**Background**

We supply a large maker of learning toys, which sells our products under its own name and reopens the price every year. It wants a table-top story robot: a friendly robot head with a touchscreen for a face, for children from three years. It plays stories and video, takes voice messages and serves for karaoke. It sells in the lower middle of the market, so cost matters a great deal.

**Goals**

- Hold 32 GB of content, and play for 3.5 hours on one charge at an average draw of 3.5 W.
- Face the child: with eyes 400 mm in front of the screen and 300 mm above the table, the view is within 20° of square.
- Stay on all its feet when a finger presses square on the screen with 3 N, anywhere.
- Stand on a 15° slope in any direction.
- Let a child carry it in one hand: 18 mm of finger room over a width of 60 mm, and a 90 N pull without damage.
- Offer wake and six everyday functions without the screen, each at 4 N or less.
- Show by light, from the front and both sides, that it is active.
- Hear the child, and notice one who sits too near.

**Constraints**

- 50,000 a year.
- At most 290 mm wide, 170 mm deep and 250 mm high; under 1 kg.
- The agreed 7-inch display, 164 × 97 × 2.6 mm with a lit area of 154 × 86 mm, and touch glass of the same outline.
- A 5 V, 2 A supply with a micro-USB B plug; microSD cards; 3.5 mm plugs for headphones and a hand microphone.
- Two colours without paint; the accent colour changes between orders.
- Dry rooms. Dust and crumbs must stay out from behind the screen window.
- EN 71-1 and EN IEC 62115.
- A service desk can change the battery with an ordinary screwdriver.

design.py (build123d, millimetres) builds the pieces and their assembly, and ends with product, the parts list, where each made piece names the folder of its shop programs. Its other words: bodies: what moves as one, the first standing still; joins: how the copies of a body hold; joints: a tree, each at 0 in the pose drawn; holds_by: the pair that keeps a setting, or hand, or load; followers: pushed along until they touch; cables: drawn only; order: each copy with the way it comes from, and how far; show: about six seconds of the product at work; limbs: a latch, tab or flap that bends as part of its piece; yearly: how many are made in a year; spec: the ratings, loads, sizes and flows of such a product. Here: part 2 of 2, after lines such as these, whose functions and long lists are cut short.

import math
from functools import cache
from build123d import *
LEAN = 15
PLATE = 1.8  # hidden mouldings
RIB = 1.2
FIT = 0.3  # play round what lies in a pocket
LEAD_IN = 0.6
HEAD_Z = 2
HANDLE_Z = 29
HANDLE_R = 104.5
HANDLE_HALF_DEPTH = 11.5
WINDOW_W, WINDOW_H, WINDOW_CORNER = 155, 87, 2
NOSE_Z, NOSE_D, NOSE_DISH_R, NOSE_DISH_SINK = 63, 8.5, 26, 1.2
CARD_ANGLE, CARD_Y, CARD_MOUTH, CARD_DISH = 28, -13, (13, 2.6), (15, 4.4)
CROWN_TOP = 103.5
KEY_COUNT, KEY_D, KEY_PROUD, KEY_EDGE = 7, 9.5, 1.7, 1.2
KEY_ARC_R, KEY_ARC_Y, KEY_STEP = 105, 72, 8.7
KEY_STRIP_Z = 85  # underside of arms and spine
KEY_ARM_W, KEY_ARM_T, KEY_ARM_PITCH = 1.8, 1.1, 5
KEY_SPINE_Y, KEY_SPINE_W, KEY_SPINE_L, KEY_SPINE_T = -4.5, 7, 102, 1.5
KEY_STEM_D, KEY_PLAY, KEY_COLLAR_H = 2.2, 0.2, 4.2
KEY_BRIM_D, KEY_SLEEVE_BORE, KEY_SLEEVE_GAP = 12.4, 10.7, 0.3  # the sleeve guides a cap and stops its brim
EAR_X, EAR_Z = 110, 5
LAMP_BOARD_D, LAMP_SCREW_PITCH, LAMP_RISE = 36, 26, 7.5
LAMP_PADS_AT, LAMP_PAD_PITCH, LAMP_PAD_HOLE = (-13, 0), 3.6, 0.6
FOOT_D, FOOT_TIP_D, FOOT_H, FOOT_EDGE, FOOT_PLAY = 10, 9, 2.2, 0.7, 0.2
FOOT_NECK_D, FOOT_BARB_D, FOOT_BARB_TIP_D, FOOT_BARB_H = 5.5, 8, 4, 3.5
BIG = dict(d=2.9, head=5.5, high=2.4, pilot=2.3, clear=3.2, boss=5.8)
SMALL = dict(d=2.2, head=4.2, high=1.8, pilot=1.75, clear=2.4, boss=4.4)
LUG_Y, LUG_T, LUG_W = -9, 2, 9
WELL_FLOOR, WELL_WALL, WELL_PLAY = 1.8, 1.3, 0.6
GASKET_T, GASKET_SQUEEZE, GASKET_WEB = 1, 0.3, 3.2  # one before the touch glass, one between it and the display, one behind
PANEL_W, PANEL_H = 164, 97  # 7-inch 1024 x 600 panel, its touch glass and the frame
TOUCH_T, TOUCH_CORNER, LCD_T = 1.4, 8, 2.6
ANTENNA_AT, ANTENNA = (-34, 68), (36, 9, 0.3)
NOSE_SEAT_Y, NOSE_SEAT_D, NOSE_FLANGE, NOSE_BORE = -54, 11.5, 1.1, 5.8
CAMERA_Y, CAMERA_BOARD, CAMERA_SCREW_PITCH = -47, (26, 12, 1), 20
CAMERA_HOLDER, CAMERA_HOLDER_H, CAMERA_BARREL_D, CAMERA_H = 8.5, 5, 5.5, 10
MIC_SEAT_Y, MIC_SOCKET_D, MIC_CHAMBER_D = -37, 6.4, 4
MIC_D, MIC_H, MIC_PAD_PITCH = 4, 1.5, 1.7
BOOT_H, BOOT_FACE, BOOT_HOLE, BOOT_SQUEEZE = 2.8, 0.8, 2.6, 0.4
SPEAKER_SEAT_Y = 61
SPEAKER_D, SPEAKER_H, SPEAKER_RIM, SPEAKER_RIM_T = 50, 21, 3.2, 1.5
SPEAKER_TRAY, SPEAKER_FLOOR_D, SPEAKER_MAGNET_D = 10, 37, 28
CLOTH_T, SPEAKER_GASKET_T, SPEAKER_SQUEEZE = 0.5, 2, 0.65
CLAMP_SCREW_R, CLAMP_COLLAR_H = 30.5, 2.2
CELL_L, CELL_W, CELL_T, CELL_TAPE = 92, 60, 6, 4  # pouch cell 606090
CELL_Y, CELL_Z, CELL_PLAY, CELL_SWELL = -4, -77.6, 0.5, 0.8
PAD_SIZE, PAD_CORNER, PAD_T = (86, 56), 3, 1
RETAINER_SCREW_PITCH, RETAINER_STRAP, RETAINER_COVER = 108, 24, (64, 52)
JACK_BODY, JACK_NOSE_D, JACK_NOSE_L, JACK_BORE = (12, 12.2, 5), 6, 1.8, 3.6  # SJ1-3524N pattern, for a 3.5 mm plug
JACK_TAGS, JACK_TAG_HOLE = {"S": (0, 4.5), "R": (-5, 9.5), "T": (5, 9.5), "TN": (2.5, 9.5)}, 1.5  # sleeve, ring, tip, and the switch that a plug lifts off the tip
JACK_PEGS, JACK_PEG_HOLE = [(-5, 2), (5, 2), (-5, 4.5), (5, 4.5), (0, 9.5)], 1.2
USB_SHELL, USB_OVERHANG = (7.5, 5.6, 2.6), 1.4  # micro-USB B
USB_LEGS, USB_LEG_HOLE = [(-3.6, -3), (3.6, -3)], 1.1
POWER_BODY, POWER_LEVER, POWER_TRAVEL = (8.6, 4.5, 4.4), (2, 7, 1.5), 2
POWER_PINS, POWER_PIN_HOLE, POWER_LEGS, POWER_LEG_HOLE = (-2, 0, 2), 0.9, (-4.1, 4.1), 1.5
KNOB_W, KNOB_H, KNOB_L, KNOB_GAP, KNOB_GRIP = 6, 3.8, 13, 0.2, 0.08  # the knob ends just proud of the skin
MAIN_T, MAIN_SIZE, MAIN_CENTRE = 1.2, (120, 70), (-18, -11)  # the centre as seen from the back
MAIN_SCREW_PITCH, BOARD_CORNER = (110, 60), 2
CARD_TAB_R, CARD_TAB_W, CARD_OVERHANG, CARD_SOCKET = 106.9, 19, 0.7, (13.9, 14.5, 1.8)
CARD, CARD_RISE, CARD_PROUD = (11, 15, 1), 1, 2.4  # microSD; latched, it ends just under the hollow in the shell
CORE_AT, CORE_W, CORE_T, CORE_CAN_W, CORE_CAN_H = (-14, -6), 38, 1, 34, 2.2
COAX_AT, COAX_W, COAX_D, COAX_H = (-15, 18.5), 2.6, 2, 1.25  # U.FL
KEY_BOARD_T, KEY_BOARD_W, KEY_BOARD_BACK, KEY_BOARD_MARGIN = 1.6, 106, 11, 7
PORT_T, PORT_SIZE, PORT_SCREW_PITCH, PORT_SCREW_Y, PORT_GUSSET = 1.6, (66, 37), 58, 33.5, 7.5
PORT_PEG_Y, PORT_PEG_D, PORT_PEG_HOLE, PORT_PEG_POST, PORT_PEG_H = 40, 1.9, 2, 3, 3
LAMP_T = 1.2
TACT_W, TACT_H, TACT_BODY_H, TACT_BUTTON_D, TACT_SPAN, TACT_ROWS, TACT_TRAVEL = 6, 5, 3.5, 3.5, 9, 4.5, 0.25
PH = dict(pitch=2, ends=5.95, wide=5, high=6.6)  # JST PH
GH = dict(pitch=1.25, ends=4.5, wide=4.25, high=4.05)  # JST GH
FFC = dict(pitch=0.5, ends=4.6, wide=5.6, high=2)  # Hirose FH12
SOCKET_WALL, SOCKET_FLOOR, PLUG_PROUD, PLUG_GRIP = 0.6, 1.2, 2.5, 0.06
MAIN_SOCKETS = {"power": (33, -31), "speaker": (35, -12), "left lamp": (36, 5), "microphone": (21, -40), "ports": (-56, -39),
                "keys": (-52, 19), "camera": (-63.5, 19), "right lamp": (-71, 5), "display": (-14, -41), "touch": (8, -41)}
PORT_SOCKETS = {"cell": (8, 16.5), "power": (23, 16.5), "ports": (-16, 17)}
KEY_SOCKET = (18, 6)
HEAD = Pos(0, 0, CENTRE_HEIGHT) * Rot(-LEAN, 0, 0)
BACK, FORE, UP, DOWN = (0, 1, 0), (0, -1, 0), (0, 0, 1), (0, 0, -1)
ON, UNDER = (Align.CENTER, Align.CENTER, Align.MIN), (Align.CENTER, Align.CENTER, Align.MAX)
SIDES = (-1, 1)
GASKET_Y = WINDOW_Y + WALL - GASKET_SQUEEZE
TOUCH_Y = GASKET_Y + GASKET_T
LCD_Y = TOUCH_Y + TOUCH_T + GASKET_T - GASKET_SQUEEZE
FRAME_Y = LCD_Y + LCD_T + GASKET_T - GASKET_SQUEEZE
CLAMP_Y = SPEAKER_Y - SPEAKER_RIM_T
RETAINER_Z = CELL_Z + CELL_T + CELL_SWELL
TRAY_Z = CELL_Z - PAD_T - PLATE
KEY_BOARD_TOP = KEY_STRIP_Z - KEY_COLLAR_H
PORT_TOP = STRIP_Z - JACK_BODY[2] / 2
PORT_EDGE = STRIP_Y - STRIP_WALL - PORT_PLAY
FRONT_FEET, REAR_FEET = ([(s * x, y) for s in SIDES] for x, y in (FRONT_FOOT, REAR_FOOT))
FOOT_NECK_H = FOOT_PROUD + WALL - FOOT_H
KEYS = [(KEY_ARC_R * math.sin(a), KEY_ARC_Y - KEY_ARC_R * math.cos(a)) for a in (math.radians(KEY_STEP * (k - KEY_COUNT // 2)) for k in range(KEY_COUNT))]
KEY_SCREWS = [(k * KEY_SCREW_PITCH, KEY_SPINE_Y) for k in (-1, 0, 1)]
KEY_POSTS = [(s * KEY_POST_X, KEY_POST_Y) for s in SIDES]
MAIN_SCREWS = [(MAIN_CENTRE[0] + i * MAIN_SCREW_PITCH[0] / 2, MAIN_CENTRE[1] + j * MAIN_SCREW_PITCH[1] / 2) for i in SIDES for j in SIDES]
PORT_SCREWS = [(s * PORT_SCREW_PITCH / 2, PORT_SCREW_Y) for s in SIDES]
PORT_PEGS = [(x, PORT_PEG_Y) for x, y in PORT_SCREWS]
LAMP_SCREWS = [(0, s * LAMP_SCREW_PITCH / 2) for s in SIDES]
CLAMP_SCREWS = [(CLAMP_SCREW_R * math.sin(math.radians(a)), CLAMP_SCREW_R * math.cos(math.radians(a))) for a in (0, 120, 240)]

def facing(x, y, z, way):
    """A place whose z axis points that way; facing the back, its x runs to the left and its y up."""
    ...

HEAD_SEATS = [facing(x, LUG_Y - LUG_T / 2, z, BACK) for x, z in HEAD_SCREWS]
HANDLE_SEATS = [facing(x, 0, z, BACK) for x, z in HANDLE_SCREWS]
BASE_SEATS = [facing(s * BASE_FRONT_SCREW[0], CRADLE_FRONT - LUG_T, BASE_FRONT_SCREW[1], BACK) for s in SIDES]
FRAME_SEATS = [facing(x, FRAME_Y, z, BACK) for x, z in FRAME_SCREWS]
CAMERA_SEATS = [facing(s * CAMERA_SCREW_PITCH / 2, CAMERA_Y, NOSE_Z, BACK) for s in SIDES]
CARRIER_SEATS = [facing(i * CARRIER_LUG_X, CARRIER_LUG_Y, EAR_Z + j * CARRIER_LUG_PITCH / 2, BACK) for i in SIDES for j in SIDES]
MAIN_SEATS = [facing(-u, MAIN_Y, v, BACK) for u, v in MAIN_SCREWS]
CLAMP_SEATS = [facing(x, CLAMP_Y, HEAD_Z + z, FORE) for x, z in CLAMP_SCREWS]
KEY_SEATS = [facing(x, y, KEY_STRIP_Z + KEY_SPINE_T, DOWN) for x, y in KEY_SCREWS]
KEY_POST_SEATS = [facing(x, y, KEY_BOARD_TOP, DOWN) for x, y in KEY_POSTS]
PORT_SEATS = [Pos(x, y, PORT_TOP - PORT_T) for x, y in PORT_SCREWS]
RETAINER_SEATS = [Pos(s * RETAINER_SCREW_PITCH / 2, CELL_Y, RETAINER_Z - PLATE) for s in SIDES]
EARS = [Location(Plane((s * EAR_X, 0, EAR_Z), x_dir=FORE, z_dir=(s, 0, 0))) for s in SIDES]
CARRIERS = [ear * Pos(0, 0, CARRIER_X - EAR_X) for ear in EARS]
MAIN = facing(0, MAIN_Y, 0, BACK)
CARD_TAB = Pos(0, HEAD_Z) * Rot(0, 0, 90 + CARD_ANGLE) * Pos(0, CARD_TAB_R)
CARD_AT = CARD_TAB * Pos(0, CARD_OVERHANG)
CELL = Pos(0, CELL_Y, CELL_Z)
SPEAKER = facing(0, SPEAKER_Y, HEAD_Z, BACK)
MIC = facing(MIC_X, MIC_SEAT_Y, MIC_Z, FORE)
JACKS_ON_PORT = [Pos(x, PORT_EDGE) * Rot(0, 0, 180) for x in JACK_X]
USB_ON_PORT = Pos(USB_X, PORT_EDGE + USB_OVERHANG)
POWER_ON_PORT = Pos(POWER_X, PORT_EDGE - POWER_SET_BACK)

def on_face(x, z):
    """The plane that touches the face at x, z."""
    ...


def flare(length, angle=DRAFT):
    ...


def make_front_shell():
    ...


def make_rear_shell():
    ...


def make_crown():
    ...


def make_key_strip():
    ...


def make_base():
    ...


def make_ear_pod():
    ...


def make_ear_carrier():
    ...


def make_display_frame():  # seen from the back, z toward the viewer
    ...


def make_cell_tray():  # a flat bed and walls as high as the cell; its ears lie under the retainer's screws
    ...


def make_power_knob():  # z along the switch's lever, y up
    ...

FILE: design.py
def make_cell_retainer():
    with BuildPart() as retainer:
        with BuildSketch() as outline:
            RectangleRounded(*RETAINER_COVER, 5)
            SlotCenterToCenter(RETAINER_SCREW_PITCH, RETAINER_STRAP)
            fillet([v for v in outline.vertices() if abs(abs(v.X) - RETAINER_COVER[0] / 2) < 0.01 and abs(v.Y) < RETAINER_STRAP], 4)
            with GridLocations(12, 30, 5, 2):
                SlotOverall(14, 5, rotation=90, mode=Mode.SUBTRACT)
            with GridLocations(RETAINER_SCREW_PITCH, 0, 2, 1):
                Circle(SMALL["clear"] / 2, mode=Mode.SUBTRACT)
        extrude(amount=PLATE)
    return retainer.part


def make_speaker_clamp():
    seat = SPEAKER_D / 2 + 0.25
    with BuildPart() as clamp:
        with BuildSketch():
            Circle(seat + RIB + 0.5)
            with PolarLocations(CLAMP_SCREW_R - 2.5, len(CLAMP_SCREWS), start_angle=90):
                SlotCenterToCenter(5, 7)
            with Locations(CLAMP_SCREWS):
                Circle(SMALL["clear"] / 2, mode=Mode.SUBTRACT)
            Circle(SPEAKER_D / 2 - SPEAKER_RIM + 0.7, mode=Mode.SUBTRACT)
        extrude(amount=-PLATE)
        Cone(seat + RIB, seat + RIB - flare(CLAMP_COLLAR_H, 2), CLAMP_COLLAR_H, align=ON)
        Cone(seat, seat + flare(CLAMP_COLLAR_H, 4), CLAMP_COLLAR_H, align=ON, mode=Mode.SUBTRACT)
    return clamp.part


def make_nose_window():  # a black bezel, open in the middle for the camera's barrel and its cover glass
    face = Plane(facing(0, NOSE_SEAT_Y, NOSE_Z, FORE).inverse() * Location(on_face(0, NOSE_Z)))
    with BuildPart() as window:
        with BuildSketch():  # the flange is clocked between the camera's bosses
            SlotOverall(CAMERA_SCREW_PITCH, NOSE_SEAT_D)
            with GridLocations(CAMERA_SCREW_PITCH, 0, 2, 1):
                Circle(SMALL["boss"] / 2 + FIT, mode=Mode.SUBTRACT)
        extrude(amount=-NOSE_FLANGE)
        with Locations((0, 0, -NOSE_FLANGE)):
            Cone(NOSE_D / 2 - 0.05, NOSE_D / 2 - 0.05 - flare(12), 12, align=ON)
            Cone(NOSE_BORE / 2 + flare(12), NOSE_BORE / 2, 12, align=ON, mode=Mode.SUBTRACT)
        split(bisect_by=face.offset(-NOSE_DISH_SINK), keep=Keep.BOTTOM)
        chamfer(window.faces().sort_by(Axis.Z)[0].inner_wires()[0].edges(), LEAD_IN / 2)
    return window.part


def make_microphone_boot():
    with BuildPart() as boot:
        Cylinder((MIC_SOCKET_D + BOOT_SQUEEZE) / 2, BOOT_H, align=UNDER)
        chamfer(boot.edges().group_by(Axis.Z)[-1], 0.3)
        with Locations((0, 0, -BOOT_FACE)):
            Cylinder((MIC_D - BOOT_SQUEEZE) / 2, BOOT_H, align=UNDER, mode=Mode.SUBTRACT)
        Cylinder(BOOT_HOLE / 2, 2 * BOOT_H, mode=Mode.SUBTRACT)
    return boot.part


# Die-cut pieces


def make_display_gasket():
    with BuildPart() as gasket:
        with BuildSketch():
            RectangleRounded(WINDOW_W + 2 * (FIT + GASKET_WEB), WINDOW_H + 2 * (FIT + GASKET_WEB), WINDOW_CORNER + GASKET_WEB)
            RectangleRounded(WINDOW_W + 2 * FIT, WINDOW_H + 2 * FIT, WINDOW_CORNER, mode=Mode.SUBTRACT)
        extrude(amount=GASKET_T)
    return gasket.part


def make_speaker_gasket():
    with BuildPart() as gasket:
        with BuildSketch():
            Circle(SPEAKER_D / 2)
            Circle(SPEAKER_D / 2 - SPEAKER_RIM, mode=Mode.SUBTRACT)
        extrude(amount=SPEAKER_GASKET_T)
    return gasket.part


def make_speaker_cloth():
    with BuildPart() as cloth:
        Cylinder(SPEAKER_D / 2, CLOTH_T, align=ON)
    return cloth.part


def make_cell_pad():
    with BuildPart() as pad:
        with BuildSketch():
            RectangleRounded(*PAD_SIZE, PAD_CORNER)
        extrude(amount=PAD_T)
    return pad.part


# Bare boards


def make_main_board():
    with BuildPart() as board:
        with BuildSketch() as outline:
            with Locations(MAIN_CENTRE):
                Rectangle(*MAIN_SIZE)
            with Locations(CARD_TAB):  # the tab that takes the card socket to its slot
                Rectangle(CARD_TAB_W, 40, align=(Align.CENTER, Align.MAX))
            fillet(outline.vertices(), BOARD_CORNER)
            with Locations(MAIN_SCREWS):
                Circle(SMALL["clear"] / 2, mode=Mode.SUBTRACT)
        extrude(amount=MAIN_T)
    return board.part


def make_key_board():
    with BuildPart() as board:
        with BuildSketch() as outline:
            with Locations((0, KEY_ARC_Y)):
                Circle(KEY_ARC_R + KEY_BOARD_MARGIN)
            with Locations((0, KEY_BOARD_BACK)):
                Rectangle(KEY_BOARD_W, KEY_ARC_R, align=(Align.CENTER, Align.MAX), mode=Mode.INTERSECT)
            fillet(outline.vertices(), BOARD_CORNER)
            with Locations(KEY_SCREWS + KEY_POSTS):
                Circle(SMALL["clear"] / 2, mode=Mode.SUBTRACT)
        extrude(amount=KEY_BOARD_T)
    return board.part


def make_port_board():
    with BuildPart() as board:
        with BuildSketch():
            with Locations((0, PORT_EDGE)):
                RectangleRounded(*PORT_SIZE, BOARD_CORNER, align=(Align.CENTER, Align.MAX))
            for places, spots, d in (([Pos()], PORT_SCREWS, SMALL["clear"]), ([Pos()], PORT_PEGS, PORT_PEG_HOLE),
                                     (JACKS_ON_PORT, list(JACK_TAGS.values()), JACK_TAG_HOLE), (JACKS_ON_PORT, JACK_PEGS, JACK_PEG_HOLE),
                                     ([POWER_ON_PORT], [(x, 0) for x in POWER_PINS], POWER_PIN_HOLE), ([POWER_ON_PORT], [(x, 0) for x in POWER_LEGS], POWER_LEG_HOLE),
                                     ([USB_ON_PORT], USB_LEGS, USB_LEG_HOLE)):
                with Locations(places), Locations(spots):
                    Circle(d / 2, mode=Mode.SUBTRACT)
        extrude(amount=PORT_T)
    return board.part


def make_lamp_board():
    with BuildPart() as board:
        with BuildSketch():
            Circle(LAMP_BOARD_D / 2)
            with Locations(LAMP_SCREWS):
                Circle(SMALL["clear"] / 2, mode=Mode.SUBTRACT)
            with Locations(LAMP_PADS_AT), GridLocations(0, LAMP_PAD_PITCH, 1, 2):
                Circle(LAMP_PAD_HOLE / 2, mode=Mode.SUBTRACT)
        extrude(amount=LAMP_T)
    return board.part


# Bought parts


def make_touch_panel():
    with BuildPart() as panel:
        with BuildSketch():
            RectangleRounded(PANEL_W, PANEL_H, TOUCH_CORNER)
        extrude(amount=TOUCH_T)
    return panel.part


def make_display():
    with BuildPart() as lcd:
        with BuildSketch():
            RectangleRounded(PANEL_W, PANEL_H, 1)
        extrude(amount=LCD_T)
    return lcd.part


def make_camera():
    with BuildPart() as camera:
        Box(*CAMERA_BOARD, align=UNDER)
        fillet(camera.edges().filter_by(Axis.Z), 1.5)
        with GridLocations(CAMERA_SCREW_PITCH, 0, 2, 1):
            Hole(SMALL["clear"] / 2)
        Box(CAMERA_HOLDER, CAMERA_HOLDER, CAMERA_HOLDER_H, align=ON)
        Cylinder(CAMERA_BARREL_D / 2, CAMERA_H, align=ON)
        with Locations((0, 0, CAMERA_H)):
            Cone(0.6, 1.8, 0.6, align=UNDER, mode=Mode.SUBTRACT)
    return camera.part


def make_microphone():
    with BuildPart() as capsule:
        Cylinder(MIC_D / 2, MIC_H, align=ON)
        fillet(capsule.edges().group_by(Axis.Z)[-1], 0.25)
        with GridLocations(MIC_PAD_PITCH, 0, 2, 1):
            Cylinder(0.45, 0.2, align=UNDER)
    return capsule.part


def make_antenna():
    with BuildPart() as antenna:
        Box(*ANTENNA, align=ON)
    return antenna.part


def make_speaker_basket():
    rim, floor = SPEAKER_D / 2 - SPEAKER_RIM, SPEAKER_FLOOR_D / 2
    with BuildPart() as basket:
        with BuildSketch(Plane.XZ):
            Polygon((0, -SPEAKER_TRAY), (floor, -SPEAKER_TRAY), (rim, -SPEAKER_RIM_T), (SPEAKER_D / 2, -SPEAKER_RIM_T), (SPEAKER_D / 2, 0),
                    (rim - 0.2, 0), (floor - 0.4, 0.5 - SPEAKER_TRAY), (0, 0.5 - SPEAKER_TRAY), align=None)
        revolve(axis=Axis.Z)
        with Locations((0, 0, -SPEAKER_TRAY / 2 - 0.5)), PolarLocations(floor + 1, 6):
            Box(6, 12, SPEAKER_TRAY / 2, mode=Mode.SUBTRACT)
        with Locations((0, -floor + 2, -SPEAKER_TRAY)), GridLocations(6, 0, 2, 1):
            Box(2.4, 2.4, 1.5, align=UNDER)  # solder tags
    return basket.part


def make_speaker_magnet():
    with BuildPart() as magnet:
        with Locations((0, 0, -SPEAKER_TRAY)):
            Cylinder(SPEAKER_MAGNET_D / 2, SPEAKER_H - SPEAKER_TRAY, align=UNDER)
        chamfer(magnet.edges().filter_by(GeomType.CIRCLE), 0.8)
    return magnet.part


def make_speaker_cone():
    rim, coil, low = SPEAKER_D / 2 - SPEAKER_RIM - 0.3, 7, 2 - SPEAKER_TRAY
    with BuildPart() as cone:
        with BuildSketch(Plane.XZ):
            Polygon((0, low + 2), (coil, low), (rim - 3, -1), (rim, -0.3), (rim, 0), (rim - 3, -0.7), (coil, low + 0.3), (0, low + 2.3), align=None)
        revolve(axis=Axis.Z)
    return cone.part


def make_cell():
    with BuildPart() as cell:
        with Locations((-CELL_TAPE / 2, 0, 0)):
            Box(CELL_L - CELL_TAPE, CELL_W, CELL_T, align=ON)
        fillet(cell.edges().filter_by(Axis.X), 0.3 * CELL_T)
        with Locations(((CELL_L - CELL_TAPE) / 2, 0, CELL_T / 2)):
            Box(CELL_TAPE, CELL_W - 4, 0.8 * CELL_T)  # taped protection board
    return cell.part


def make_core_module():
    with BuildPart() as module:
        Box(CORE_W, CORE_W, CORE_T, align=ON)
        with BuildSketch(Plane.XY.offset(CORE_T)):  # shield can
            RectangleRounded(CORE_CAN_W, CORE_CAN_W, 1)
        extrude(amount=CORE_CAN_H)
    return module.part


def make_antenna_socket():
    with BuildPart() as socket:
        Box(COAX_W, COAX_W, 0.35, align=ON)
        Cylinder(COAX_D / 2, COAX_H, align=ON)
    return socket.part


def make_card_socket():
    with BuildPart() as socket:
        Box(*CARD_SOCKET, align=(Align.CENTER, Align.MAX, Align.MIN))
        with Locations((0, 0, CARD_RISE)):
            Box(CARD[0] + FIT, 2 * (CARD[1] - CARD_PROUD), CARD[2] + 0.1, mode=Mode.SUBTRACT)
    return socket.part


def make_key_switch_body():
    with BuildPart() as body:
        Box(TACT_W, TACT_W, TACT_BODY_H, align=ON)
        with GridLocations(0, TACT_ROWS, 1, 2):
            Box(TACT_SPAN, 0.7, 0.3, align=ON)
        with Locations((0, 0, TACT_BODY_H)):
            Cylinder(TACT_BUTTON_D / 2 + 0.1, 2.6, mode=Mode.SUBTRACT)
    return body.part


def make_key_switch_button():
    with BuildPart() as button:
        with Locations((0, 0, TACT_H)):
            Cylinder(TACT_BUTTON_D / 2, TACT_H - TACT_BODY_H + 0.8, align=UNDER)
        chamfer(button.edges().group_by(Axis.Z)[-1], 0.15)
    return button.part


def make_jack():
    with BuildPart() as jack:
        Box(*JACK_BODY, align=(Align.CENTER, Align.MIN, Align.MIN))
        with Locations(facing(0, -JACK_NOSE_L, JACK_BODY[2] / 2, BACK)):
            Cylinder(JACK_NOSE_D / 2, JACK_NOSE_L, align=ON)
            Hole(JACK_BORE / 2)
        with Locations(JACK_PEGS):
            Cylinder(JACK_PEG_HOLE / 2 - 0.05, 1, align=UNDER)
        with Locations(list(JACK_TAGS.values())):
            Box(0.3, 1.2, 2.5, align=UNDER)
    return jack.part


def make_usb_socket():
    wide, deep, high = USB_SHELL
    with BuildPart() as socket:
        with BuildSketch(Plane.XZ):
            RectangleRounded(wide, high, 0.6, align=(Align.CENTER, Align.MIN))
        extrude(amount=deep)
        with BuildSketch(Plane.XZ):
            with Locations((0, high / 2)):
                RectangleRounded(6.9, 1.85, 0.4)
                with Locations((0, 0.3)):
                    Rectangle(5, 0.6, mode=Mode.SUBTRACT)
        extrude(amount=deep - 1.5, mode=Mode.SUBTRACT)
        with Locations([(x, y, -0.5) for x, y in USB_LEGS]):
            Box(0.25, 0.8, 2.6)
    return socket.part


def make_power_switch_body():
    with BuildPart() as body:
        Box(*POWER_BODY, align=ON)
        with Locations((0, POWER_BODY[1] / 2, POWER_BODY[2] / 2)):
            Box(POWER_LEVER[0] + POWER_TRAVEL, 2, POWER_LEVER[2] + 0.2, mode=Mode.SUBTRACT)
        with Locations([(x, 0) for x in POWER_PINS]):
            Box(0.6, 0.4, 3.2, align=UNDER)
        with Locations([(x, 0) for x in POWER_LEGS]):
            Box(0.3, 1.1, 3, align=UNDER)
    return body.part


def make_power_switch_lever():
    with BuildPart() as lever:
        with Locations((-POWER_TRAVEL / 2, POWER_BODY[1] / 2 - 0.95, POWER_BODY[2] / 2)):
            Box(POWER_LEVER[0], POWER_LEVER[1] + 0.95, POWER_LEVER[2], align=(Align.CENTER, Align.MIN, Align.CENTER))
    return lever.part


def connector_length(kind, ways):
    return kind["pitch"] * (ways - 1) + kind["ends"]


def make_wire_socket(kind, ways):
    length = connector_length(kind, ways)
    with BuildPart() as socket:
        Box(length, kind["wide"], kind["high"], align=ON)
        with Locations((0, 0, SOCKET_FLOOR)):
            Box(length - 2 * SOCKET_WALL, kind["wide"] - 2 * SOCKET_WALL, kind["high"], align=ON, mode=Mode.SUBTRACT)
            with Locations((0, kind["wide"] / 2)):
                Box(kind["pitch"], kind["wide"], kind["high"], align=ON, mode=Mode.SUBTRACT)  # keyway
    return socket.part


def make_wire_plug(kind, ways):
    height = kind["high"] - SOCKET_FLOOR + PLUG_PROUD
    with BuildPart() as plug:
        with Locations((0, 0, SOCKET_FLOOR)):
            Box(connector_length(kind, ways) - 2 * SOCKET_WALL + PLUG_GRIP, kind["wide"] - 2 * SOCKET_WALL + PLUG_GRIP, height, align=ON)
            with Locations((0, kind["wide"] / 4)):
                Box(kind["pitch"] - 0.1, kind["wide"] / 2, height, align=ON)  # key
    return plug.part


def make_ribbon_socket(ways):
    length = connector_length(FFC, ways)
    with BuildPart() as socket:
        Box(length, FFC["wide"], FFC["high"], align=ON)
        with Locations((0, -FFC["wide"] / 2, FFC["high"] / 2)):
            Box(FFC["pitch"] * (ways + 1), FFC["wide"], 0.4, mode=Mode.SUBTRACT)
    return socket.part


def make_foot():
    with BuildPart() as foot:
        Cone(FOOT_TIP_D / 2, FOOT_D / 2, FOOT_H, align=UNDER)
        fillet(foot.edges().group_by(Axis.Z)[0], FOOT_EDGE)
        Cylinder(FOOT_NECK_D / 2, FOOT_NECK_H, align=ON)
        with Locations((0, 0, FOOT_NECK_H)):  # the barb opens behind the wall
            Cone(FOOT_BARB_D / 2, FOOT_BARB_TIP_D / 2, FOOT_BARB_H, align=ON)
    return foot.part


def make_screw(screw, length):
    r, head_r, high = screw["d"] / 2, screw["head"] / 2, screw["high"]
    with BuildPart() as part:
        with BuildSketch(Plane.XZ):
            Polygon((0, -length), (r / 5, -length), (r, 1.6 * r - length), (r, 0), (head_r, 0), (head_r, 0.55 * high), (0.65 * head_r, high), (0, high), align=None)
        revolve(axis=Axis.Z)
        with Locations((0, 0, high)), PolarLocations(0, 2, angular_range=180):
            Box(head_r, r / 2.5, high, mode=Mode.SUBTRACT)  # cross recess
    return part.part


# Where the rest stands, in the head's frame

KEY_BOARD = Pos(0, 0, KEY_BOARD_TOP - KEY_BOARD_T)
PORT_BOARD = Pos(0, 0, PORT_TOP - PORT_T)
LAMP_BOARDS = [carrier * Pos(0, 0, LAMP_RISE) for carrier in CARRIERS]
MAIN_TOP = MAIN * Pos(0, 0, MAIN_T)
ON_MAIN = {name: MAIN_TOP * Pos(*at) for name, at in MAIN_SOCKETS.items()}
ON_PORT = {name: Pos(*at, PORT_TOP) for name, at in PORT_SOCKETS.items()}
ON_KEYS = Pos(*KEY_SOCKET, KEY_BOARD_TOP)
CORE, COAX = MAIN_TOP * Pos(*CORE_AT), MAIN_TOP * Pos(*COAX_AT)
POWER_SWITCH = Pos(0, 0, PORT_TOP) * POWER_ON_PORT
KNOB = POWER_SWITCH * facing(-POWER_TRAVEL / 2, POWER_BODY[1] / 2 + KNOB_GAP, POWER_BODY[2] / 2, BACK)
# Leads that must not be swapped differ in their number of ways
PH2_AT = [ON_MAIN["speaker"]]
PH3_AT = [ON_PORT["cell"]]
PH4_AT = [ON_MAIN["power"], ON_PORT["power"]]
GH2_AT = [ON_MAIN["left lamp"], ON_MAIN["right lamp"]]
GH3_AT = [ON_MAIN["microphone"]]
GH4_AT = [ON_MAIN["keys"], ON_KEYS]
GH5_AT = [ON_MAIN["camera"]]
GH14_AT = [ON_MAIN["ports"], ON_PORT["ports"]]


def under_head(seats, thickness):
    """Screws in these seats, through a piece of this thickness."""
    return [HEAD * seat * Pos(0, 0, thickness) for seat in seats]


SHELL_SCREWS_AT = under_head(HEAD_SEATS, LUG_T + WELL_FLOOR)
CHASSIS_SCREWS_AT = under_head(FRAME_SEATS, PLATE) + under_head(BASE_SEATS, LUG_T)
HANDLE_SCREWS_AT = under_head(HANDLE_SEATS, WELL_FLOOR)
CELL_SCREWS_AT = under_head(RETAINER_SEATS, 2 * PLATE)
KEY_SCREWS_AT = under_head(KEY_SEATS, KEY_SPINE_T + KEY_COLLAR_H + KEY_BOARD_T)
BOARD_SCREWS_AT = (under_head(CAMERA_SEATS, CAMERA_BOARD[2]) + under_head(MAIN_SEATS, MAIN_T)
                   + under_head([board * Pos(*at) for board in LAMP_BOARDS for at in LAMP_SCREWS], LAMP_T) + under_head(CARRIER_SEATS, PLATE)
                   + under_head(PORT_SEATS, PORT_T) + under_head(CLAMP_SEATS, PLATE) + under_head(KEY_POST_SEATS, KEY_BOARD_T))

if __name__ == "__main__":
    pod, carrier, lamp_board, foot, jack = make_ear_pod(), make_ear_carrier(), make_lamp_board(), make_foot(), make_jack()
    gasket, switch_body, switch_button = make_display_gasket(), make_key_switch_body(), make_key_switch_button()
    ph2, ph3, ph4 = [(make_wire_socket(PH, ways), make_wire_plug(PH, ways)) for ways in (2, 3, 4)]
    gh2, gh3, gh4, gh5, gh14 = [(make_wire_socket(GH, ways), make_wire_plug(GH, ways)) for ways in (2, 3, 4, 5, 14)]
    shell_screw, chassis_screw = make_screw(BIG, 13), make_screw(BIG, 9.5)
    board_screw, handle_screw, key_screw, cell_screw = (make_screw(SMALL, length) for length in (6.5, 9.5, 13, 9.5))
    assembly = Compound(children=[
        HEAD * Rot(0, CARD_ANGLE, 0) * make_front_shell(),  # Front shell-1
        HEAD * make_rear_shell(),  # Rear shell-1
        HEAD * make_base(),  # Base-1
        HEAD * make_crown(),  # Crown-1
        HEAD * make_key_strip(),  # Key strip-1
        *[HEAD * at * pod for at in EARS],  # Ear pod
        *[HEAD * at * carrier for at in CARRIERS],  # Ear carrier
        *[HEAD * at * lamp_board for at in LAMP_BOARDS],  # Lamp board
        HEAD * facing(0, NOSE_SEAT_Y, NOSE_Z, FORE) * make_nose_window(),  # Nose window-1
        HEAD * facing(0, CAMERA_Y, NOSE_Z, FORE) * make_camera(),  # Camera-1
        HEAD * MIC * make_microphone_boot(),  # Microphone boot-1
        HEAD * MIC * Pos(0, 0, -BOOT_FACE - MIC_H) * make_microphone(),  # Microphone-1
        HEAD * facing(0, GASKET_Y, 0, BACK) * gasket,  # Display gasket-1
        HEAD * facing(0, FRAME_Y, 0, FORE) * gasket,  # Display gasket-2
        HEAD * facing(0, TOUCH_Y + TOUCH_T, 0, BACK) * gasket,  # Display gasket-3
        HEAD * facing(0, TOUCH_Y, 0, BACK) * make_touch_panel(),  # Touch panel-1
        HEAD * facing(0, LCD_Y, 0, BACK) * make_display(),  # Display-1
        HEAD * facing(0, FRAME_Y, 0, BACK) * make_display_frame(),  # Display frame-1
        HEAD * facing(ANTENNA_AT[0], FRAME_Y + PLATE, ANTENNA_AT[1], BACK) * make_antenna(),  # Antenna-1
        HEAD * MAIN * make_main_board(),  # Main board-1
        HEAD * CORE * make_core_module(),  # Core module-1
        HEAD * COAX * make_antenna_socket(),  # Antenna socket-1
        HEAD * MAIN_TOP * CARD_AT * make_card_socket(),  # Card socket-1
        HEAD * ON_MAIN["display"] * make_ribbon_socket(40),  # Display ribbon socket-1
        HEAD * ON_MAIN["touch"] * make_ribbon_socket(6),  # Touch ribbon socket-1
        HEAD * KEY_BOARD * make_key_board(),  # Key board-1
        *[HEAD * Pos(x, y, KEY_BOARD_TOP) * switch_body for x, y in KEYS],  # Key switch body
        *[HEAD * Pos(x, y, KEY_BOARD_TOP) * switch_button for x, y in KEYS],  # Key switch button
        HEAD * Pos(0, CELL_Y, TRAY_Z) * make_cell_tray(),  # Cell tray-1
        HEAD * CELL * Pos(0, 0, -PAD_T) * make_cell_pad(),  # Cell pad-1
        HEAD * CELL * make_cell(),  # Cell-1
        HEAD * Pos(0, CELL_Y, RETAINER_Z) * make_cell_retainer(),  # Cell retainer-1
        HEAD * PORT_BOARD * make_port_board(),  # Port board-1
        *[HEAD * Pos(0, 0, PORT_TOP) * at * jack for at in JACKS_ON_PORT],  # Audio jack
        HEAD * Pos(0, 0, PORT_TOP) * USB_ON_PORT * make_usb_socket(),  # USB socket-1
        HEAD * POWER_SWITCH * make_power_switch_body(),  # Power switch body-1
        HEAD * POWER_SWITCH * make_power_switch_lever(),  # Power switch lever-1
        HEAD * KNOB * make_power_knob(),  # Power knob-1
        HEAD * facing(0, SPEAKER_SEAT_Y, HEAD_Z, FORE) * make_speaker_cloth(),  # Speaker cloth-1
        HEAD * facing(0, SPEAKER_SEAT_Y - CLOTH_T, HEAD_Z, FORE) * make_speaker_gasket(),  # Speaker gasket-1
        HEAD * SPEAKER * make_speaker_basket(),  # Speaker basket-1

        HEAD * SPEAKER * make_speaker_magnet(),  # Speaker magnet-1
        HEAD * SPEAKER * make_speaker_cone(),  # Speaker cone-1
        HEAD * facing(0, CLAMP_Y, HEAD_Z, BACK) * make_speaker_clamp(),  # Speaker clamp-1
        *[HEAD * at * ph2[0] for at in PH2_AT],  # PH2 socket
        *[HEAD * at * ph2[1] for at in PH2_AT],  # PH2 plug
        *[HEAD * at * ph3[0] for at in PH3_AT],  # PH3 socket
        *[HEAD * at * ph3[1] for at in PH3_AT],  # PH3 plug
        *[HEAD * at * ph4[0] for at in PH4_AT],  # PH4 socket
        *[HEAD * at * ph4[1] for at in PH4_AT],  # PH4 plug
        *[HEAD * at * gh2[0] for at in GH2_AT],  # GH2 socket
        *[HEAD * at * gh2[1] for at in GH2_AT],  # GH2 plug
        *[HEAD * at * gh3[0] for at in GH3_AT],  # GH3 socket
        *[HEAD * at * gh3[1] for at in GH3_AT],  # GH3 plug
        *[HEAD * at * gh4[0] for at in GH4_AT],  # GH4 socket
        *[HEAD * at * gh4[1] for at in GH4_AT],  # GH4 plug
        *[HEAD * at * gh5[0] for at in GH5_AT],  # GH5 socket
        *[HEAD * at * gh5[1] for at in GH5_AT],  # GH5 plug
        *[HEAD * at * gh14[0] for at in GH14_AT],  # GH14 socket
        *[HEAD * at * gh14[1] for at in GH14_AT],  # GH14 plug
        *[at * shell_screw for at in SHELL_SCREWS_AT],  # Shell screw
        *[at * chassis_screw for at in CHASSIS_SCREWS_AT],  # Chassis screw
        *[at * handle_screw for at in HANDLE_SCREWS_AT],  # Handle screw
        *[at * cell_screw for at in CELL_SCREWS_AT],  # Cell screw
        *[at * key_screw for at in KEY_SCREWS_AT],  # Key board screw
        *[at * board_screw for at in BOARD_SCREWS_AT],  # Board screw
        *[Pos(x, y, FOOT_H) * foot for x, y in FRONT_FEET + REAR_FEET],  # Foot
    ])


def point(x, y, z):
    return [round(v, 3) for v in (HEAD * Pos(x, y, z)).position]


def way(x, y, z):
    return [round(v, 6) for v in (Rot(-LEAN, 0, 0) * Pos(Vector(x, y, z).normalized())).position]


def copies(name, *numbers):
    return [f"{name}-{n}" for n in numbers]


def put(names, direction, travel):
    return {"put": [names] if isinstance(names, str) else names, "from": way(*direction), "travel": travel}


def terminal(place, pitch=0):
    """Where a lead leaves a part: the point, the way out, and the step from wire to wire."""
    plane = Plane(place)
    return plane.origin, plane.z_dir, plane.x_dir * pitch


def plug_top(place, kind):
    return terminal(place * Pos(0, 0, kind["high"] + PLUG_PROUD), kind["pitch"])


def lead(colours, d, start, route, end):
    """Wires side by side through the points of the route, twisted so that each pin meets the pin of the same number."""
    (first, out, first_step), (last, back, last_step) = start, end
    spots = [first, *map(Vector, route), last]
    ways = [out, *(((b - a).normalized() + (c - b).normalized()).normalized() for a, b, c in zip(spots, spots[1:], spots[2:])), -back]
    steps = [first_step]
    for heading in ways[1:]:
        aside = steps[-1] - heading * steps[-1].dot(heading)
        steps.append(aside.normalized() * d if aside.length else aside)
    twist = steps[-1].get_signed_angle(last_step, ways[-1]) if last_step.length else 0
    steps = [step.rotate(Axis((0, 0, 0), heading), twist * n / (len(ways) - 1)) for n, (step, heading) in enumerate(zip(steps[:-1], ways))] + [last_step]
    return [{"d": d, "finish": f"{colour} plastic",
             "through": [["head", point(*(spot + step * (k - (len(colours) - 1) / 2))), way(*heading)] for spot, step, heading in zip(spots, steps, ways)]}
            for k, colour in enumerate(colours)]


def ribbon(name, y):
    """A flat cable from a panel's lower edge, round the frame and up into its socket."""
    mouth = ON_MAIN[name] * Pos(0, -FFC["wide"] / 2, FFC["high"] / 2) * Rot(90, 0, 0)
    x, edge = mouth.position.X, -PANEL_H / 2
    return lead(["orange"], 0.3, terminal(facing(x, y, edge, DOWN)), [(x, y + 4, edge - 5), (x, mouth.position.Y - 4, edge - 5), (x, mouth.position.Y, edge)], terminal(mouth))


def lamp_lead(board, route, socket):
    return lead(PAIR, 0.8, terminal(board * Pos(*LAMP_PADS_AT) * Rot(180, 0, -90), LAMP_PAD_PITCH), route, plug_top(socket, GH))


def moulded(folder, finish, material="ABS"):
    return {"folder": folder, "material": material, "finish": finish}


def bought(name, material, finish, grams):
    return {"bought": name, "material": material, "finish": finish, "grams": grams}


PAIR, QUAD = ["red", "black"], ["red", "white", "green", "black"]
WHITE, BLUE = "#f1eff4 plastic", "#62b8dc plastic"
NUMBERS = range(1, KEY_COUNT + 1)
KEY_ROOT_Y, KEY_REACH = KEY_SPINE_Y - KEY_SPINE_W / 2, KEY_BRIM_D / 2 + FIT
KEY_SWING = [round(math.degrees((KEY_PLAY + TACT_TRAVEL) / (KEY_ROOT_Y - y)), 2) for x, y in KEYS]
CONNECTORS = {f"{series}{ways}": (f"JST {series}", ways, amps) for series, sizes, amps in (("PH", (2, 3, 4), 2), ("GH", (2, 3, 4, 5, 14), 1)) for ways in sizes}
MAIN_WIRED = ["PH2 {}-1", "PH4 {}-1", "GH2 {}-1", "GH2 {}-2", "GH3 {}-1", "GH4 {}-1", "GH5 {}-1", "GH14 {}-1"]
PORT_WIRED = ["PH4 {}-2", "PH3 {}-1", "GH14 {}-2"]
MAIN_PARTS = ["Core module-1", "Antenna socket-1", "Card socket-1", "Display ribbon socket-1", "Touch ribbon socket-1", *[name.format("socket") for name in MAIN_WIRED]]
PORT_PARTS = ["Audio jack-1", "Audio jack-2", "USB socket-1", *[name.format("socket") for name in PORT_WIRED]]
SPEAKER_UNIT = "loudspeaker 50 x 21, 4 ohm, 3 W"
TACT_UNIT = "tactile switch 6 x 6 x 5, surface mount, 2.6 N"
POWER_UNIT = "side-lever slide switch SK-12, 7 mm lever, single pole, 12 V 0.1 A"

product = {
    "name": "Children's touchscreen story robot",
    "yearly": 50000,
    "pieces": {
        "Front shell": moulded("front_shell", WHITE),
        "Rear shell": moulded("rear_shell", WHITE),
        "Base": moulded("base", BLUE),
        "Crown": moulded("crown", BLUE),
        "Key strip": moulded("key_strip", WHITE),
        "Ear pod": moulded("ear_pod", "#e9eae6 silicone", "silicone"),
        "Ear carrier": moulded("ear_carrier", WHITE),
        "Nose window": moulded("nose_window", "#201414 plastic"),
        "Microphone boot": moulded("microphone_boot", "black rubber", "silicone"),
        "Display frame": moulded("display_frame", "dark grey plastic"),
        "Cell tray": moulded("cell_tray", "dark grey plastic"),
        "Power knob": moulded("power_knob", BLUE),
        "Cell retainer": moulded("cell_retainer", "dark grey plastic"),
        "Speaker clamp": moulded("speaker_clamp", "dark grey plastic"),
        "Display gasket": {"folder": "display_gasket", "material": "foam", "finish": "black foam"},
        "Speaker gasket": {"folder": "speaker_gasket", "material": "foam", "finish": "black foam"},
        "Cell pad": {"folder": "cell_pad", "material": "foam", "finish": "black foam"},
        "Speaker cloth": {"folder": "speaker_cloth", "material": "fabric", "finish": "black fabric"},
        "Main board": {"folder": "main_board", "material": "FR4", "finish": "green"},
        "Key board": {"folder": "key_board", "material": "FR4", "finish": "green"},
        "Port board": {"folder": "port_board", "material": "FR4", "finish": "green"},
        "Lamp board": {"folder": "lamp_board", "material": "FR4", "finish": "white"},
        "Touch panel": bought("capacitive touch panel 7 inch, 164 x 97, I2C on a 6-way ribbon", "glass", "clear", 48),
        "Display": bought("TFT display 7 inch, 1024 x 600, 164 x 97 x 2.6, LVDS on a 40-way ribbon, 3.3 V logic, bias 9.6, 18 and -6 V from the host, LED backlight 9.6 V 1.3 W", "glass", "#cfe6ea plastic", 95),
        "Camera": bought("USB camera module 2 megapixel, 65 degree lens with cover glass, 3.3 V 0.3 W", "FR4", "black plastic", 2),
        "Microphone": bought("electret microphone 4015 with solder pads, 2 V", "aluminium", "aluminium", 0.1),
        "Antenna": bought("adhesive flexible antenna 2.4 GHz, 36 x 9, with U.FL coax", "polyimide", "black plastic", 0.5),
        "Core module": bought("shielded core module 38 x 38: quad-core processor, 1 GB memory, 32 GB storage, audio codec with microphone bias and ground-centred headphone outputs, Wi-Fi and Bluetooth, 3.7 V 1.5 W", "FR4", "tin", 9),
        "Antenna socket": bought("U.FL coaxial connector, surface mount, 50 ohm", "brass", "brass", 0.02),
        "Card socket": bought("microSD socket, push-push, surface mount", "stainless steel", "stainless steel", 0.5),
        "Display ribbon socket": bought("ribbon connector 0.5 mm, 40 ways, flip lock", "LCP", "beige plastic", 0.5),
        "Touch ribbon socket": bought("ribbon connector 0.5 mm, 6 ways, flip lock", "LCP", "beige plastic", 0.15),
        "Key switch body": bought(TACT_UNIT, "pa6", "black plastic", 0.25),
        "Key switch button": bought(TACT_UNIT, "pom", "grey plastic", 0.03),
        "Cell": bought("rechargeable lithium-polymer pouch cell 606090, 3.7 V, 4 Ah, 6 x 60 x 92, with protection board and thermistor", "cell in aluminium foil", "aluminium", 82),
        "Audio jack": bought("audio jack socket for boards 3.5 mm, stereo with tip switch, SJ1-3524N pattern, 5 mm high", "pa6, glass-filled", "black plastic", 1),
        "USB socket": bought("micro-USB B socket with through-hole shell legs, 5 V 2 A", "stainless steel", "stainless steel", 0.3),
        "Power switch body": bought(POWER_UNIT, "zinc steel", "zinc steel", 0.37),
        "Power switch lever": bought(POWER_UNIT, "pom", "black plastic", 0.04),
        "Speaker basket": bought(SPEAKER_UNIT, "zinc steel", "zinc steel", 14),
        "Speaker magnet": bought(SPEAKER_UNIT, "hard ferrite", "black ferrite", 40),
        "Speaker cone": bought(SPEAKER_UNIT, "paper", "black paper", 0.8),
        **{f"{name} {half}": bought(f"{series} connector {half}, {ways} ways, {amps} A", "pa6", "beige plastic", 0.1 * ways)
           for name, (series, ways, amps) in CONNECTORS.items() for half in ("socket", "plug")},
        "Shell screw": {"bought": "TAPPING 2.9x13"},
        "Chassis screw": {"bought": "TAPPING 2.9x9.5"},
        "Handle screw": {"bought": "TAPPING 2.2x9.5"},
        "Cell screw": {"bought": "TAPPING 2.2x9.5"},
        "Key board screw": {"bought": "TAPPING 2.2x13"},
        "Board screw": {"bought": "TAPPING 2.2x6.5"},
        "Foot": bought("push-in rubber foot 10 x 2.2 with a barbed stem, for a 5.5 hole in a 1.5 wall, 1 kg", "polyurethane rubber", "light grey rubber", 0.35),
    },
    "bodies": {"head": ["Front shell-1"], "power slide": ["Power switch lever-1", "Power knob-1"], **{f"button {n}": [f"Key switch button-{n}"] for n in NUMBERS}},
    "joins": [
        ["Nose window-1", "Front shell-1", "glue"],
        ["Microphone boot-1", "Front shell-1", "press"],
        ["Microphone-1", "Microphone boot-1", "press"],
        *[[f"Ear carrier-{n}", f"Ear pod-{n}", "press"] for n in (1, 2)],
        ["Power knob-1", "Power switch lever-1", "press"],
        *[[f"Foot-{n}", wall, "snap"] for n, wall in enumerate(2 * ["Base-1"] + 2 * ["Rear shell-1"], 1)],
        ["Display gasket-1", "Touch panel-1", "glue"],
        ["Display gasket-3", "Touch panel-1", "glue"],
        ["Display gasket-3", "Display-1", "glue"],
        ["Display gasket-2", "Display frame-1", "glue"],
        ["Antenna-1", "Display frame-1", "glue"],
        ["Cell pad-1", "Cell tray-1", "glue"],
        ["Cell-1", "Cell pad-1", "glue"],
        ["Speaker cloth-1", "Rear shell-1", "glue"],
        ["Speaker gasket-1", "Speaker cloth-1", "glue"],
        *[[part, "Main board-1", "solder"] for part in MAIN_PARTS],
        *[[part, "Port board-1", "solder"] for part in [*PORT_PARTS, "Power switch body-1"]],
        *[[part, "Key board-1", "solder"] for part in [*copies("Key switch body", *NUMBERS), "GH4 socket-2"]],
        # A plug is held by its sprung contacts and a detent or latch, and comes out by hand
        *[[name.format("plug"), name.format("socket"), "press"] for name in [*MAIN_WIRED, *PORT_WIRED, "GH4 {}-2"]],
    ],
    "joints": [
        {"name": "power", "type": "slide", "on": "head", "moves": "power slide", "at": point(*POWER_SWITCH.position), "axis": [1, 0, 0], "range": [0, POWER_TRAVEL],
         "holds_by": ["Power switch lever-1", "Power switch body-1"]},
        *[{"name": f"switch {n}", "type": "slide", "on": "head", "moves": f"button {n}", "at": point(x, y, KEY_BOARD_TOP + TACT_H), "axis": way(*DOWN), "range": [0, TACT_TRAVEL]}
          for n, (x, y) in zip(NUMBERS, KEYS)],
    ],
    # The two arms of a key bend along their length
    "limbs": [{"name": f"key {n}", "of": "Key strip-1", "box": [[x - KEY_REACH, y - KEY_REACH, KEY_BOARD_TOP], [x + KEY_REACH, KEY_ROOT_Y, CROWN_TOP]],
               "at": point(x, KEY_ROOT_Y, KEY_STRIP_Z + KEY_ARM_T / 2), "axis": [1, 0, 0], "range": [0, swing]} for n, (x, y), swing in zip(NUMBERS, KEYS, KEY_SWING)],
    "followers": [{"joint": f"switch {n}", "between": [f"Key switch button-{n}", f"key {n}"], "toward": -1} for n in NUMBERS],
    # Rails: 5 V from the USB socket goes through a 3 A fuse to the switching charger on the port board. Its power path feeds the robot first, at 3.5 to 4.3 V,
    # and the protected cell with 1 A besides (1.65 A from the socket while it plays); it ends the charge by the cell's own current, by a timer, and outside 0 to 45 C.
    # A TVS array at the socket clamps the inlet and both data lines.
    # Unplugged, the cell's 3.7 V comes back through a 3 A fuse and the same path. The power lead and a 2 A fuse take either to the main board.
    # At most: core module 0.4 A, amplifier 0.5 A (1.5 W into the speaker), backlight converter 0.45 A (9.6 V, 0.13 A out), lamps 0.1 A, and 0.45 A through the 3.3 V regulator
    # to display, its bias converter (9.6, 18 and -6 V), touch panel, camera and card; about 1 A in all while it plays.
    # The amplifier drives the speaker and a transistor both lamp leads; keys, microphone, camera, touch panel and the port strip's signals each reach the core module by their own lead.
    # Each jack has its own return to the codec, and a switch wire: the core module turns the amplifier off for headphones, and takes the hand microphone when it is plugged in.
    # There is no motor and no stop button; the power slide switches the core module, which enables all the other loads.
    "cables": [
        *lead(["red", "yellow", "black"], 1.2, terminal(CELL * Pos((CELL_L - CELL_TAPE) / 2, CELL_W / 3, 0.9 * CELL_T), 1.3), [(43, 18, -54), (32, 27, -43), (14, 24, -41)],
              plug_top(ON_PORT["cell"], PH)),
        *lead(2 * ["red"] + 2 * ["black"], 1.3, plug_top(ON_PORT["power"], PH), [(21, 14, -41), (0, 9, -31), (-26, 8, -30)], plug_top(ON_MAIN["power"], PH)),
        *lead(["red"] + 13 * ["grey"], 0.8, plug_top(ON_PORT["ports"], GH), [(-14, 20, -41), (4, 25, -27), (30, 25, -25), (52, 14, -35)], plug_top(ON_MAIN["ports"], GH)),
        *lead(PAIR[::-1], 1.1, terminal(SPEAKER * Pos(0, 2 - SPEAKER_FLOOR_D / 2, -SPEAKER_TRAY - 1.5) * Rot(180, 0, 0), 6),
              [(0, 34, -17), (14, 26, 4), (12, 28, 36), (-18, 27, 48), (-42, 24, 28), (-38, 16, 0)], plug_top(ON_MAIN["speaker"], PH)),  # slack to set the rear shell aside
        *lamp_lead(LAMP_BOARDS[0], [(-84, 13, EAR_Z), (-50, 10, EAR_Z)], ON_MAIN["left lamp"]),
        *lamp_lead(LAMP_BOARDS[1], [(84, 13, EAR_Z), (73, 6, EAR_Z)], ON_MAIN["right lamp"]),
        *lead(PAIR, 0.7, terminal(MIC * Pos(0, 0, -BOOT_FACE - MIC_H - 0.2) * Rot(180, 0, 0), MIC_PAD_PITCH), [(-55, -22, -63), (-36, -3, -55), (-23, 2, -44)],
              terminal(ON_MAIN["microphone"] * Pos(0, 0, GH["high"] + PLUG_PROUD), 2 * GH["pitch"])),  # the middle way stays free
        *lead(QUAD, 0.8, plug_top(ON_KEYS, GH), [(18, 13, 95), (20, 21, 84), (40, 16, 40), (51, 4, 21)], plug_top(ON_MAIN["keys"], GH)),
        *lead([*QUAD, "grey"], 0.7, terminal(facing(0, CAMERA_Y + CAMERA_BOARD[2], NOSE_Z, BACK), GH["pitch"]), [(4, -28, 62), (36, -4, 50), (60, 5, 30)], plug_top(ON_MAIN["camera"], GH)),
        *lead(["black"], 1.1, terminal(facing(ANTENNA_AT[0], FRAME_Y + PLATE + ANTENNA[2], ANTENNA_AT[1], BACK)), [(-28, -16, 60), (2, -3, 36), (13, -4, 22)],
              terminal(COAX * Pos(0, 0, COAX_H))),
        *ribbon("display", LCD_Y + LCD_T / 2),
        *ribbon("touch", TOUCH_Y + TOUCH_T / 2),
    ],
    "order": [
        {"put": ["Front shell-1"]},
        put("Nose window-1", BACK, 70),
        put("Camera-1", BACK, 70),
        put(copies("Board screw", 1, 2), BACK, 70),
        {"group": "microphone", "steps": [{"put": ["Microphone boot-1"]}, put("Microphone-1", BACK, 10)]},
        put("@microphone", BACK, 50),
        {"group": "screen", "steps": [{"put": ["Display-1"]}, put("Display gasket-3", FORE, 20), put("Touch panel-1", FORE, 20), put("Display gasket-1", FORE, 20)]},
        put("@screen", BACK, 60),
        {"group": "frame", "steps": [{"put": ["Display frame-1"]}, put("Display gasket-2", FORE, 20), put("Antenna-1", BACK, 20)]},
        put("@frame", BACK, 60),
        put(copies("Chassis screw", 1, 2, 3, 4), BACK, 50),
        {"group": "main board", "steps": [{"put": ["Main board-1"]}, put(MAIN_PARTS, BACK, 15)]},
        put("@main board", BACK, 40),
        put(copies("Board screw", 3, 4, 5, 6), BACK, 30),
        *[{"group": f"ear {n}", "steps": [{"put": [f"Ear carrier-{n}"]}, put(f"Lamp board-{n}", (side, 0, 0), 15), put(copies("Board screw", 5 + 2 * n, 6 + 2 * n), (side, 0, 0), 15),
                                           put(f"Ear pod-{n}", (side, 0, 0), 30)]} for n, side in zip((1, 2), SIDES)],
        put("@ear 1", BACK, 60),
        put("@ear 2", BACK, 60),
        put(copies("Board screw", 11, 12, 13, 14), BACK, 80),
        {"group": "key board", "steps": [{"put": ["Key board-1"]}, *[put([f"Key switch body-{n}", f"Key switch button-{n}"], UP, 10) for n in NUMBERS],
                                         put("GH4 socket-2", UP, 10), put("GH4 plug-2", UP, 10)]},
        {"group": "crown", "steps": [{"put": ["Crown-1"]}, put("Key strip-1", DOWN, 30), put("@key board", DOWN, 30),
                                     put([*copies("Key board screw", 1, 2, 3), *copies("Board screw", 20, 21)], DOWN, 30)]},
        put("@crown", BACK, 70),
        {"group": "port board", "steps": [{"put": ["Port board-1"]}, put(PORT_PARTS, UP, 15), put(["Power switch body-1", "Power switch lever-1"], UP, 15),
                                          put("Power knob-1", BACK, 15)]},
        {"group": "base", "steps": [{"put": ["Base-1"]}, put("Cell tray-1", UP, 30), put("Cell pad-1", UP, 30), put("Cell-1", UP, 30), put("Cell retainer-1", UP, 30),
                                    put(copies("Cell screw", 1, 2), UP, 30), put("@port board", UP, 20), put(copies("Board screw", 15, 16), UP, 30)]},
        put("@base", BACK, 80),
        put(copies("Chassis screw", 5, 6), BACK, 110),
        put([name.format("plug") for name in MAIN_WIRED], BACK, 20),
        put(["PH4 plug-2", "GH14 plug-2"], UP, 12),
        put("PH3 plug-1", UP, 12),  # the cell is plugged in last
        {"group": "back", "steps": [{"put": ["Rear shell-1"]}, put("Speaker cloth-1", FORE, 80), put("Speaker gasket-1", FORE, 80),
                                    put(["Speaker basket-1", "Speaker magnet-1", "Speaker cone-1"], FORE, 80), put("Speaker clamp-1", FORE, 80), put(copies("Board screw", 17, 18, 19), FORE, 80)]},
        put("@back", BACK, 80),
        put([*copies("Shell screw", 1, 2, 3, 4), *copies("Handle screw", 1, 2, 3, 4)], BACK, 70),
        {"put": copies("Foot", 1, 2, 3, 4), "from": [0, 0, -1], "travel": 10},
    ],
    "show": [
        {"move": {"power": POWER_TRAVEL}, "seconds": 0.6},
        {"light": True, "seconds": 1},
        *[{"move": {f"key {n}": angle}, "seconds": 0.3} for n, swing in zip(NUMBERS, KEY_SWING) for angle in (swing, 0)],
    ],
    "spec": {
        "size": [259, None, 226],
        "grams": 840,
        "volts": 3.7,
        "watts": 3.5,
        "run_hours": 3.5,
        "loads": [{"on": "Front shell-1", "newtons": 90, "way": [0, 0, 1], "at": point(0, -HANDLE_HALF_DEPTH / 2, HANDLE_Z + HANDLE_R)}],
    },
}
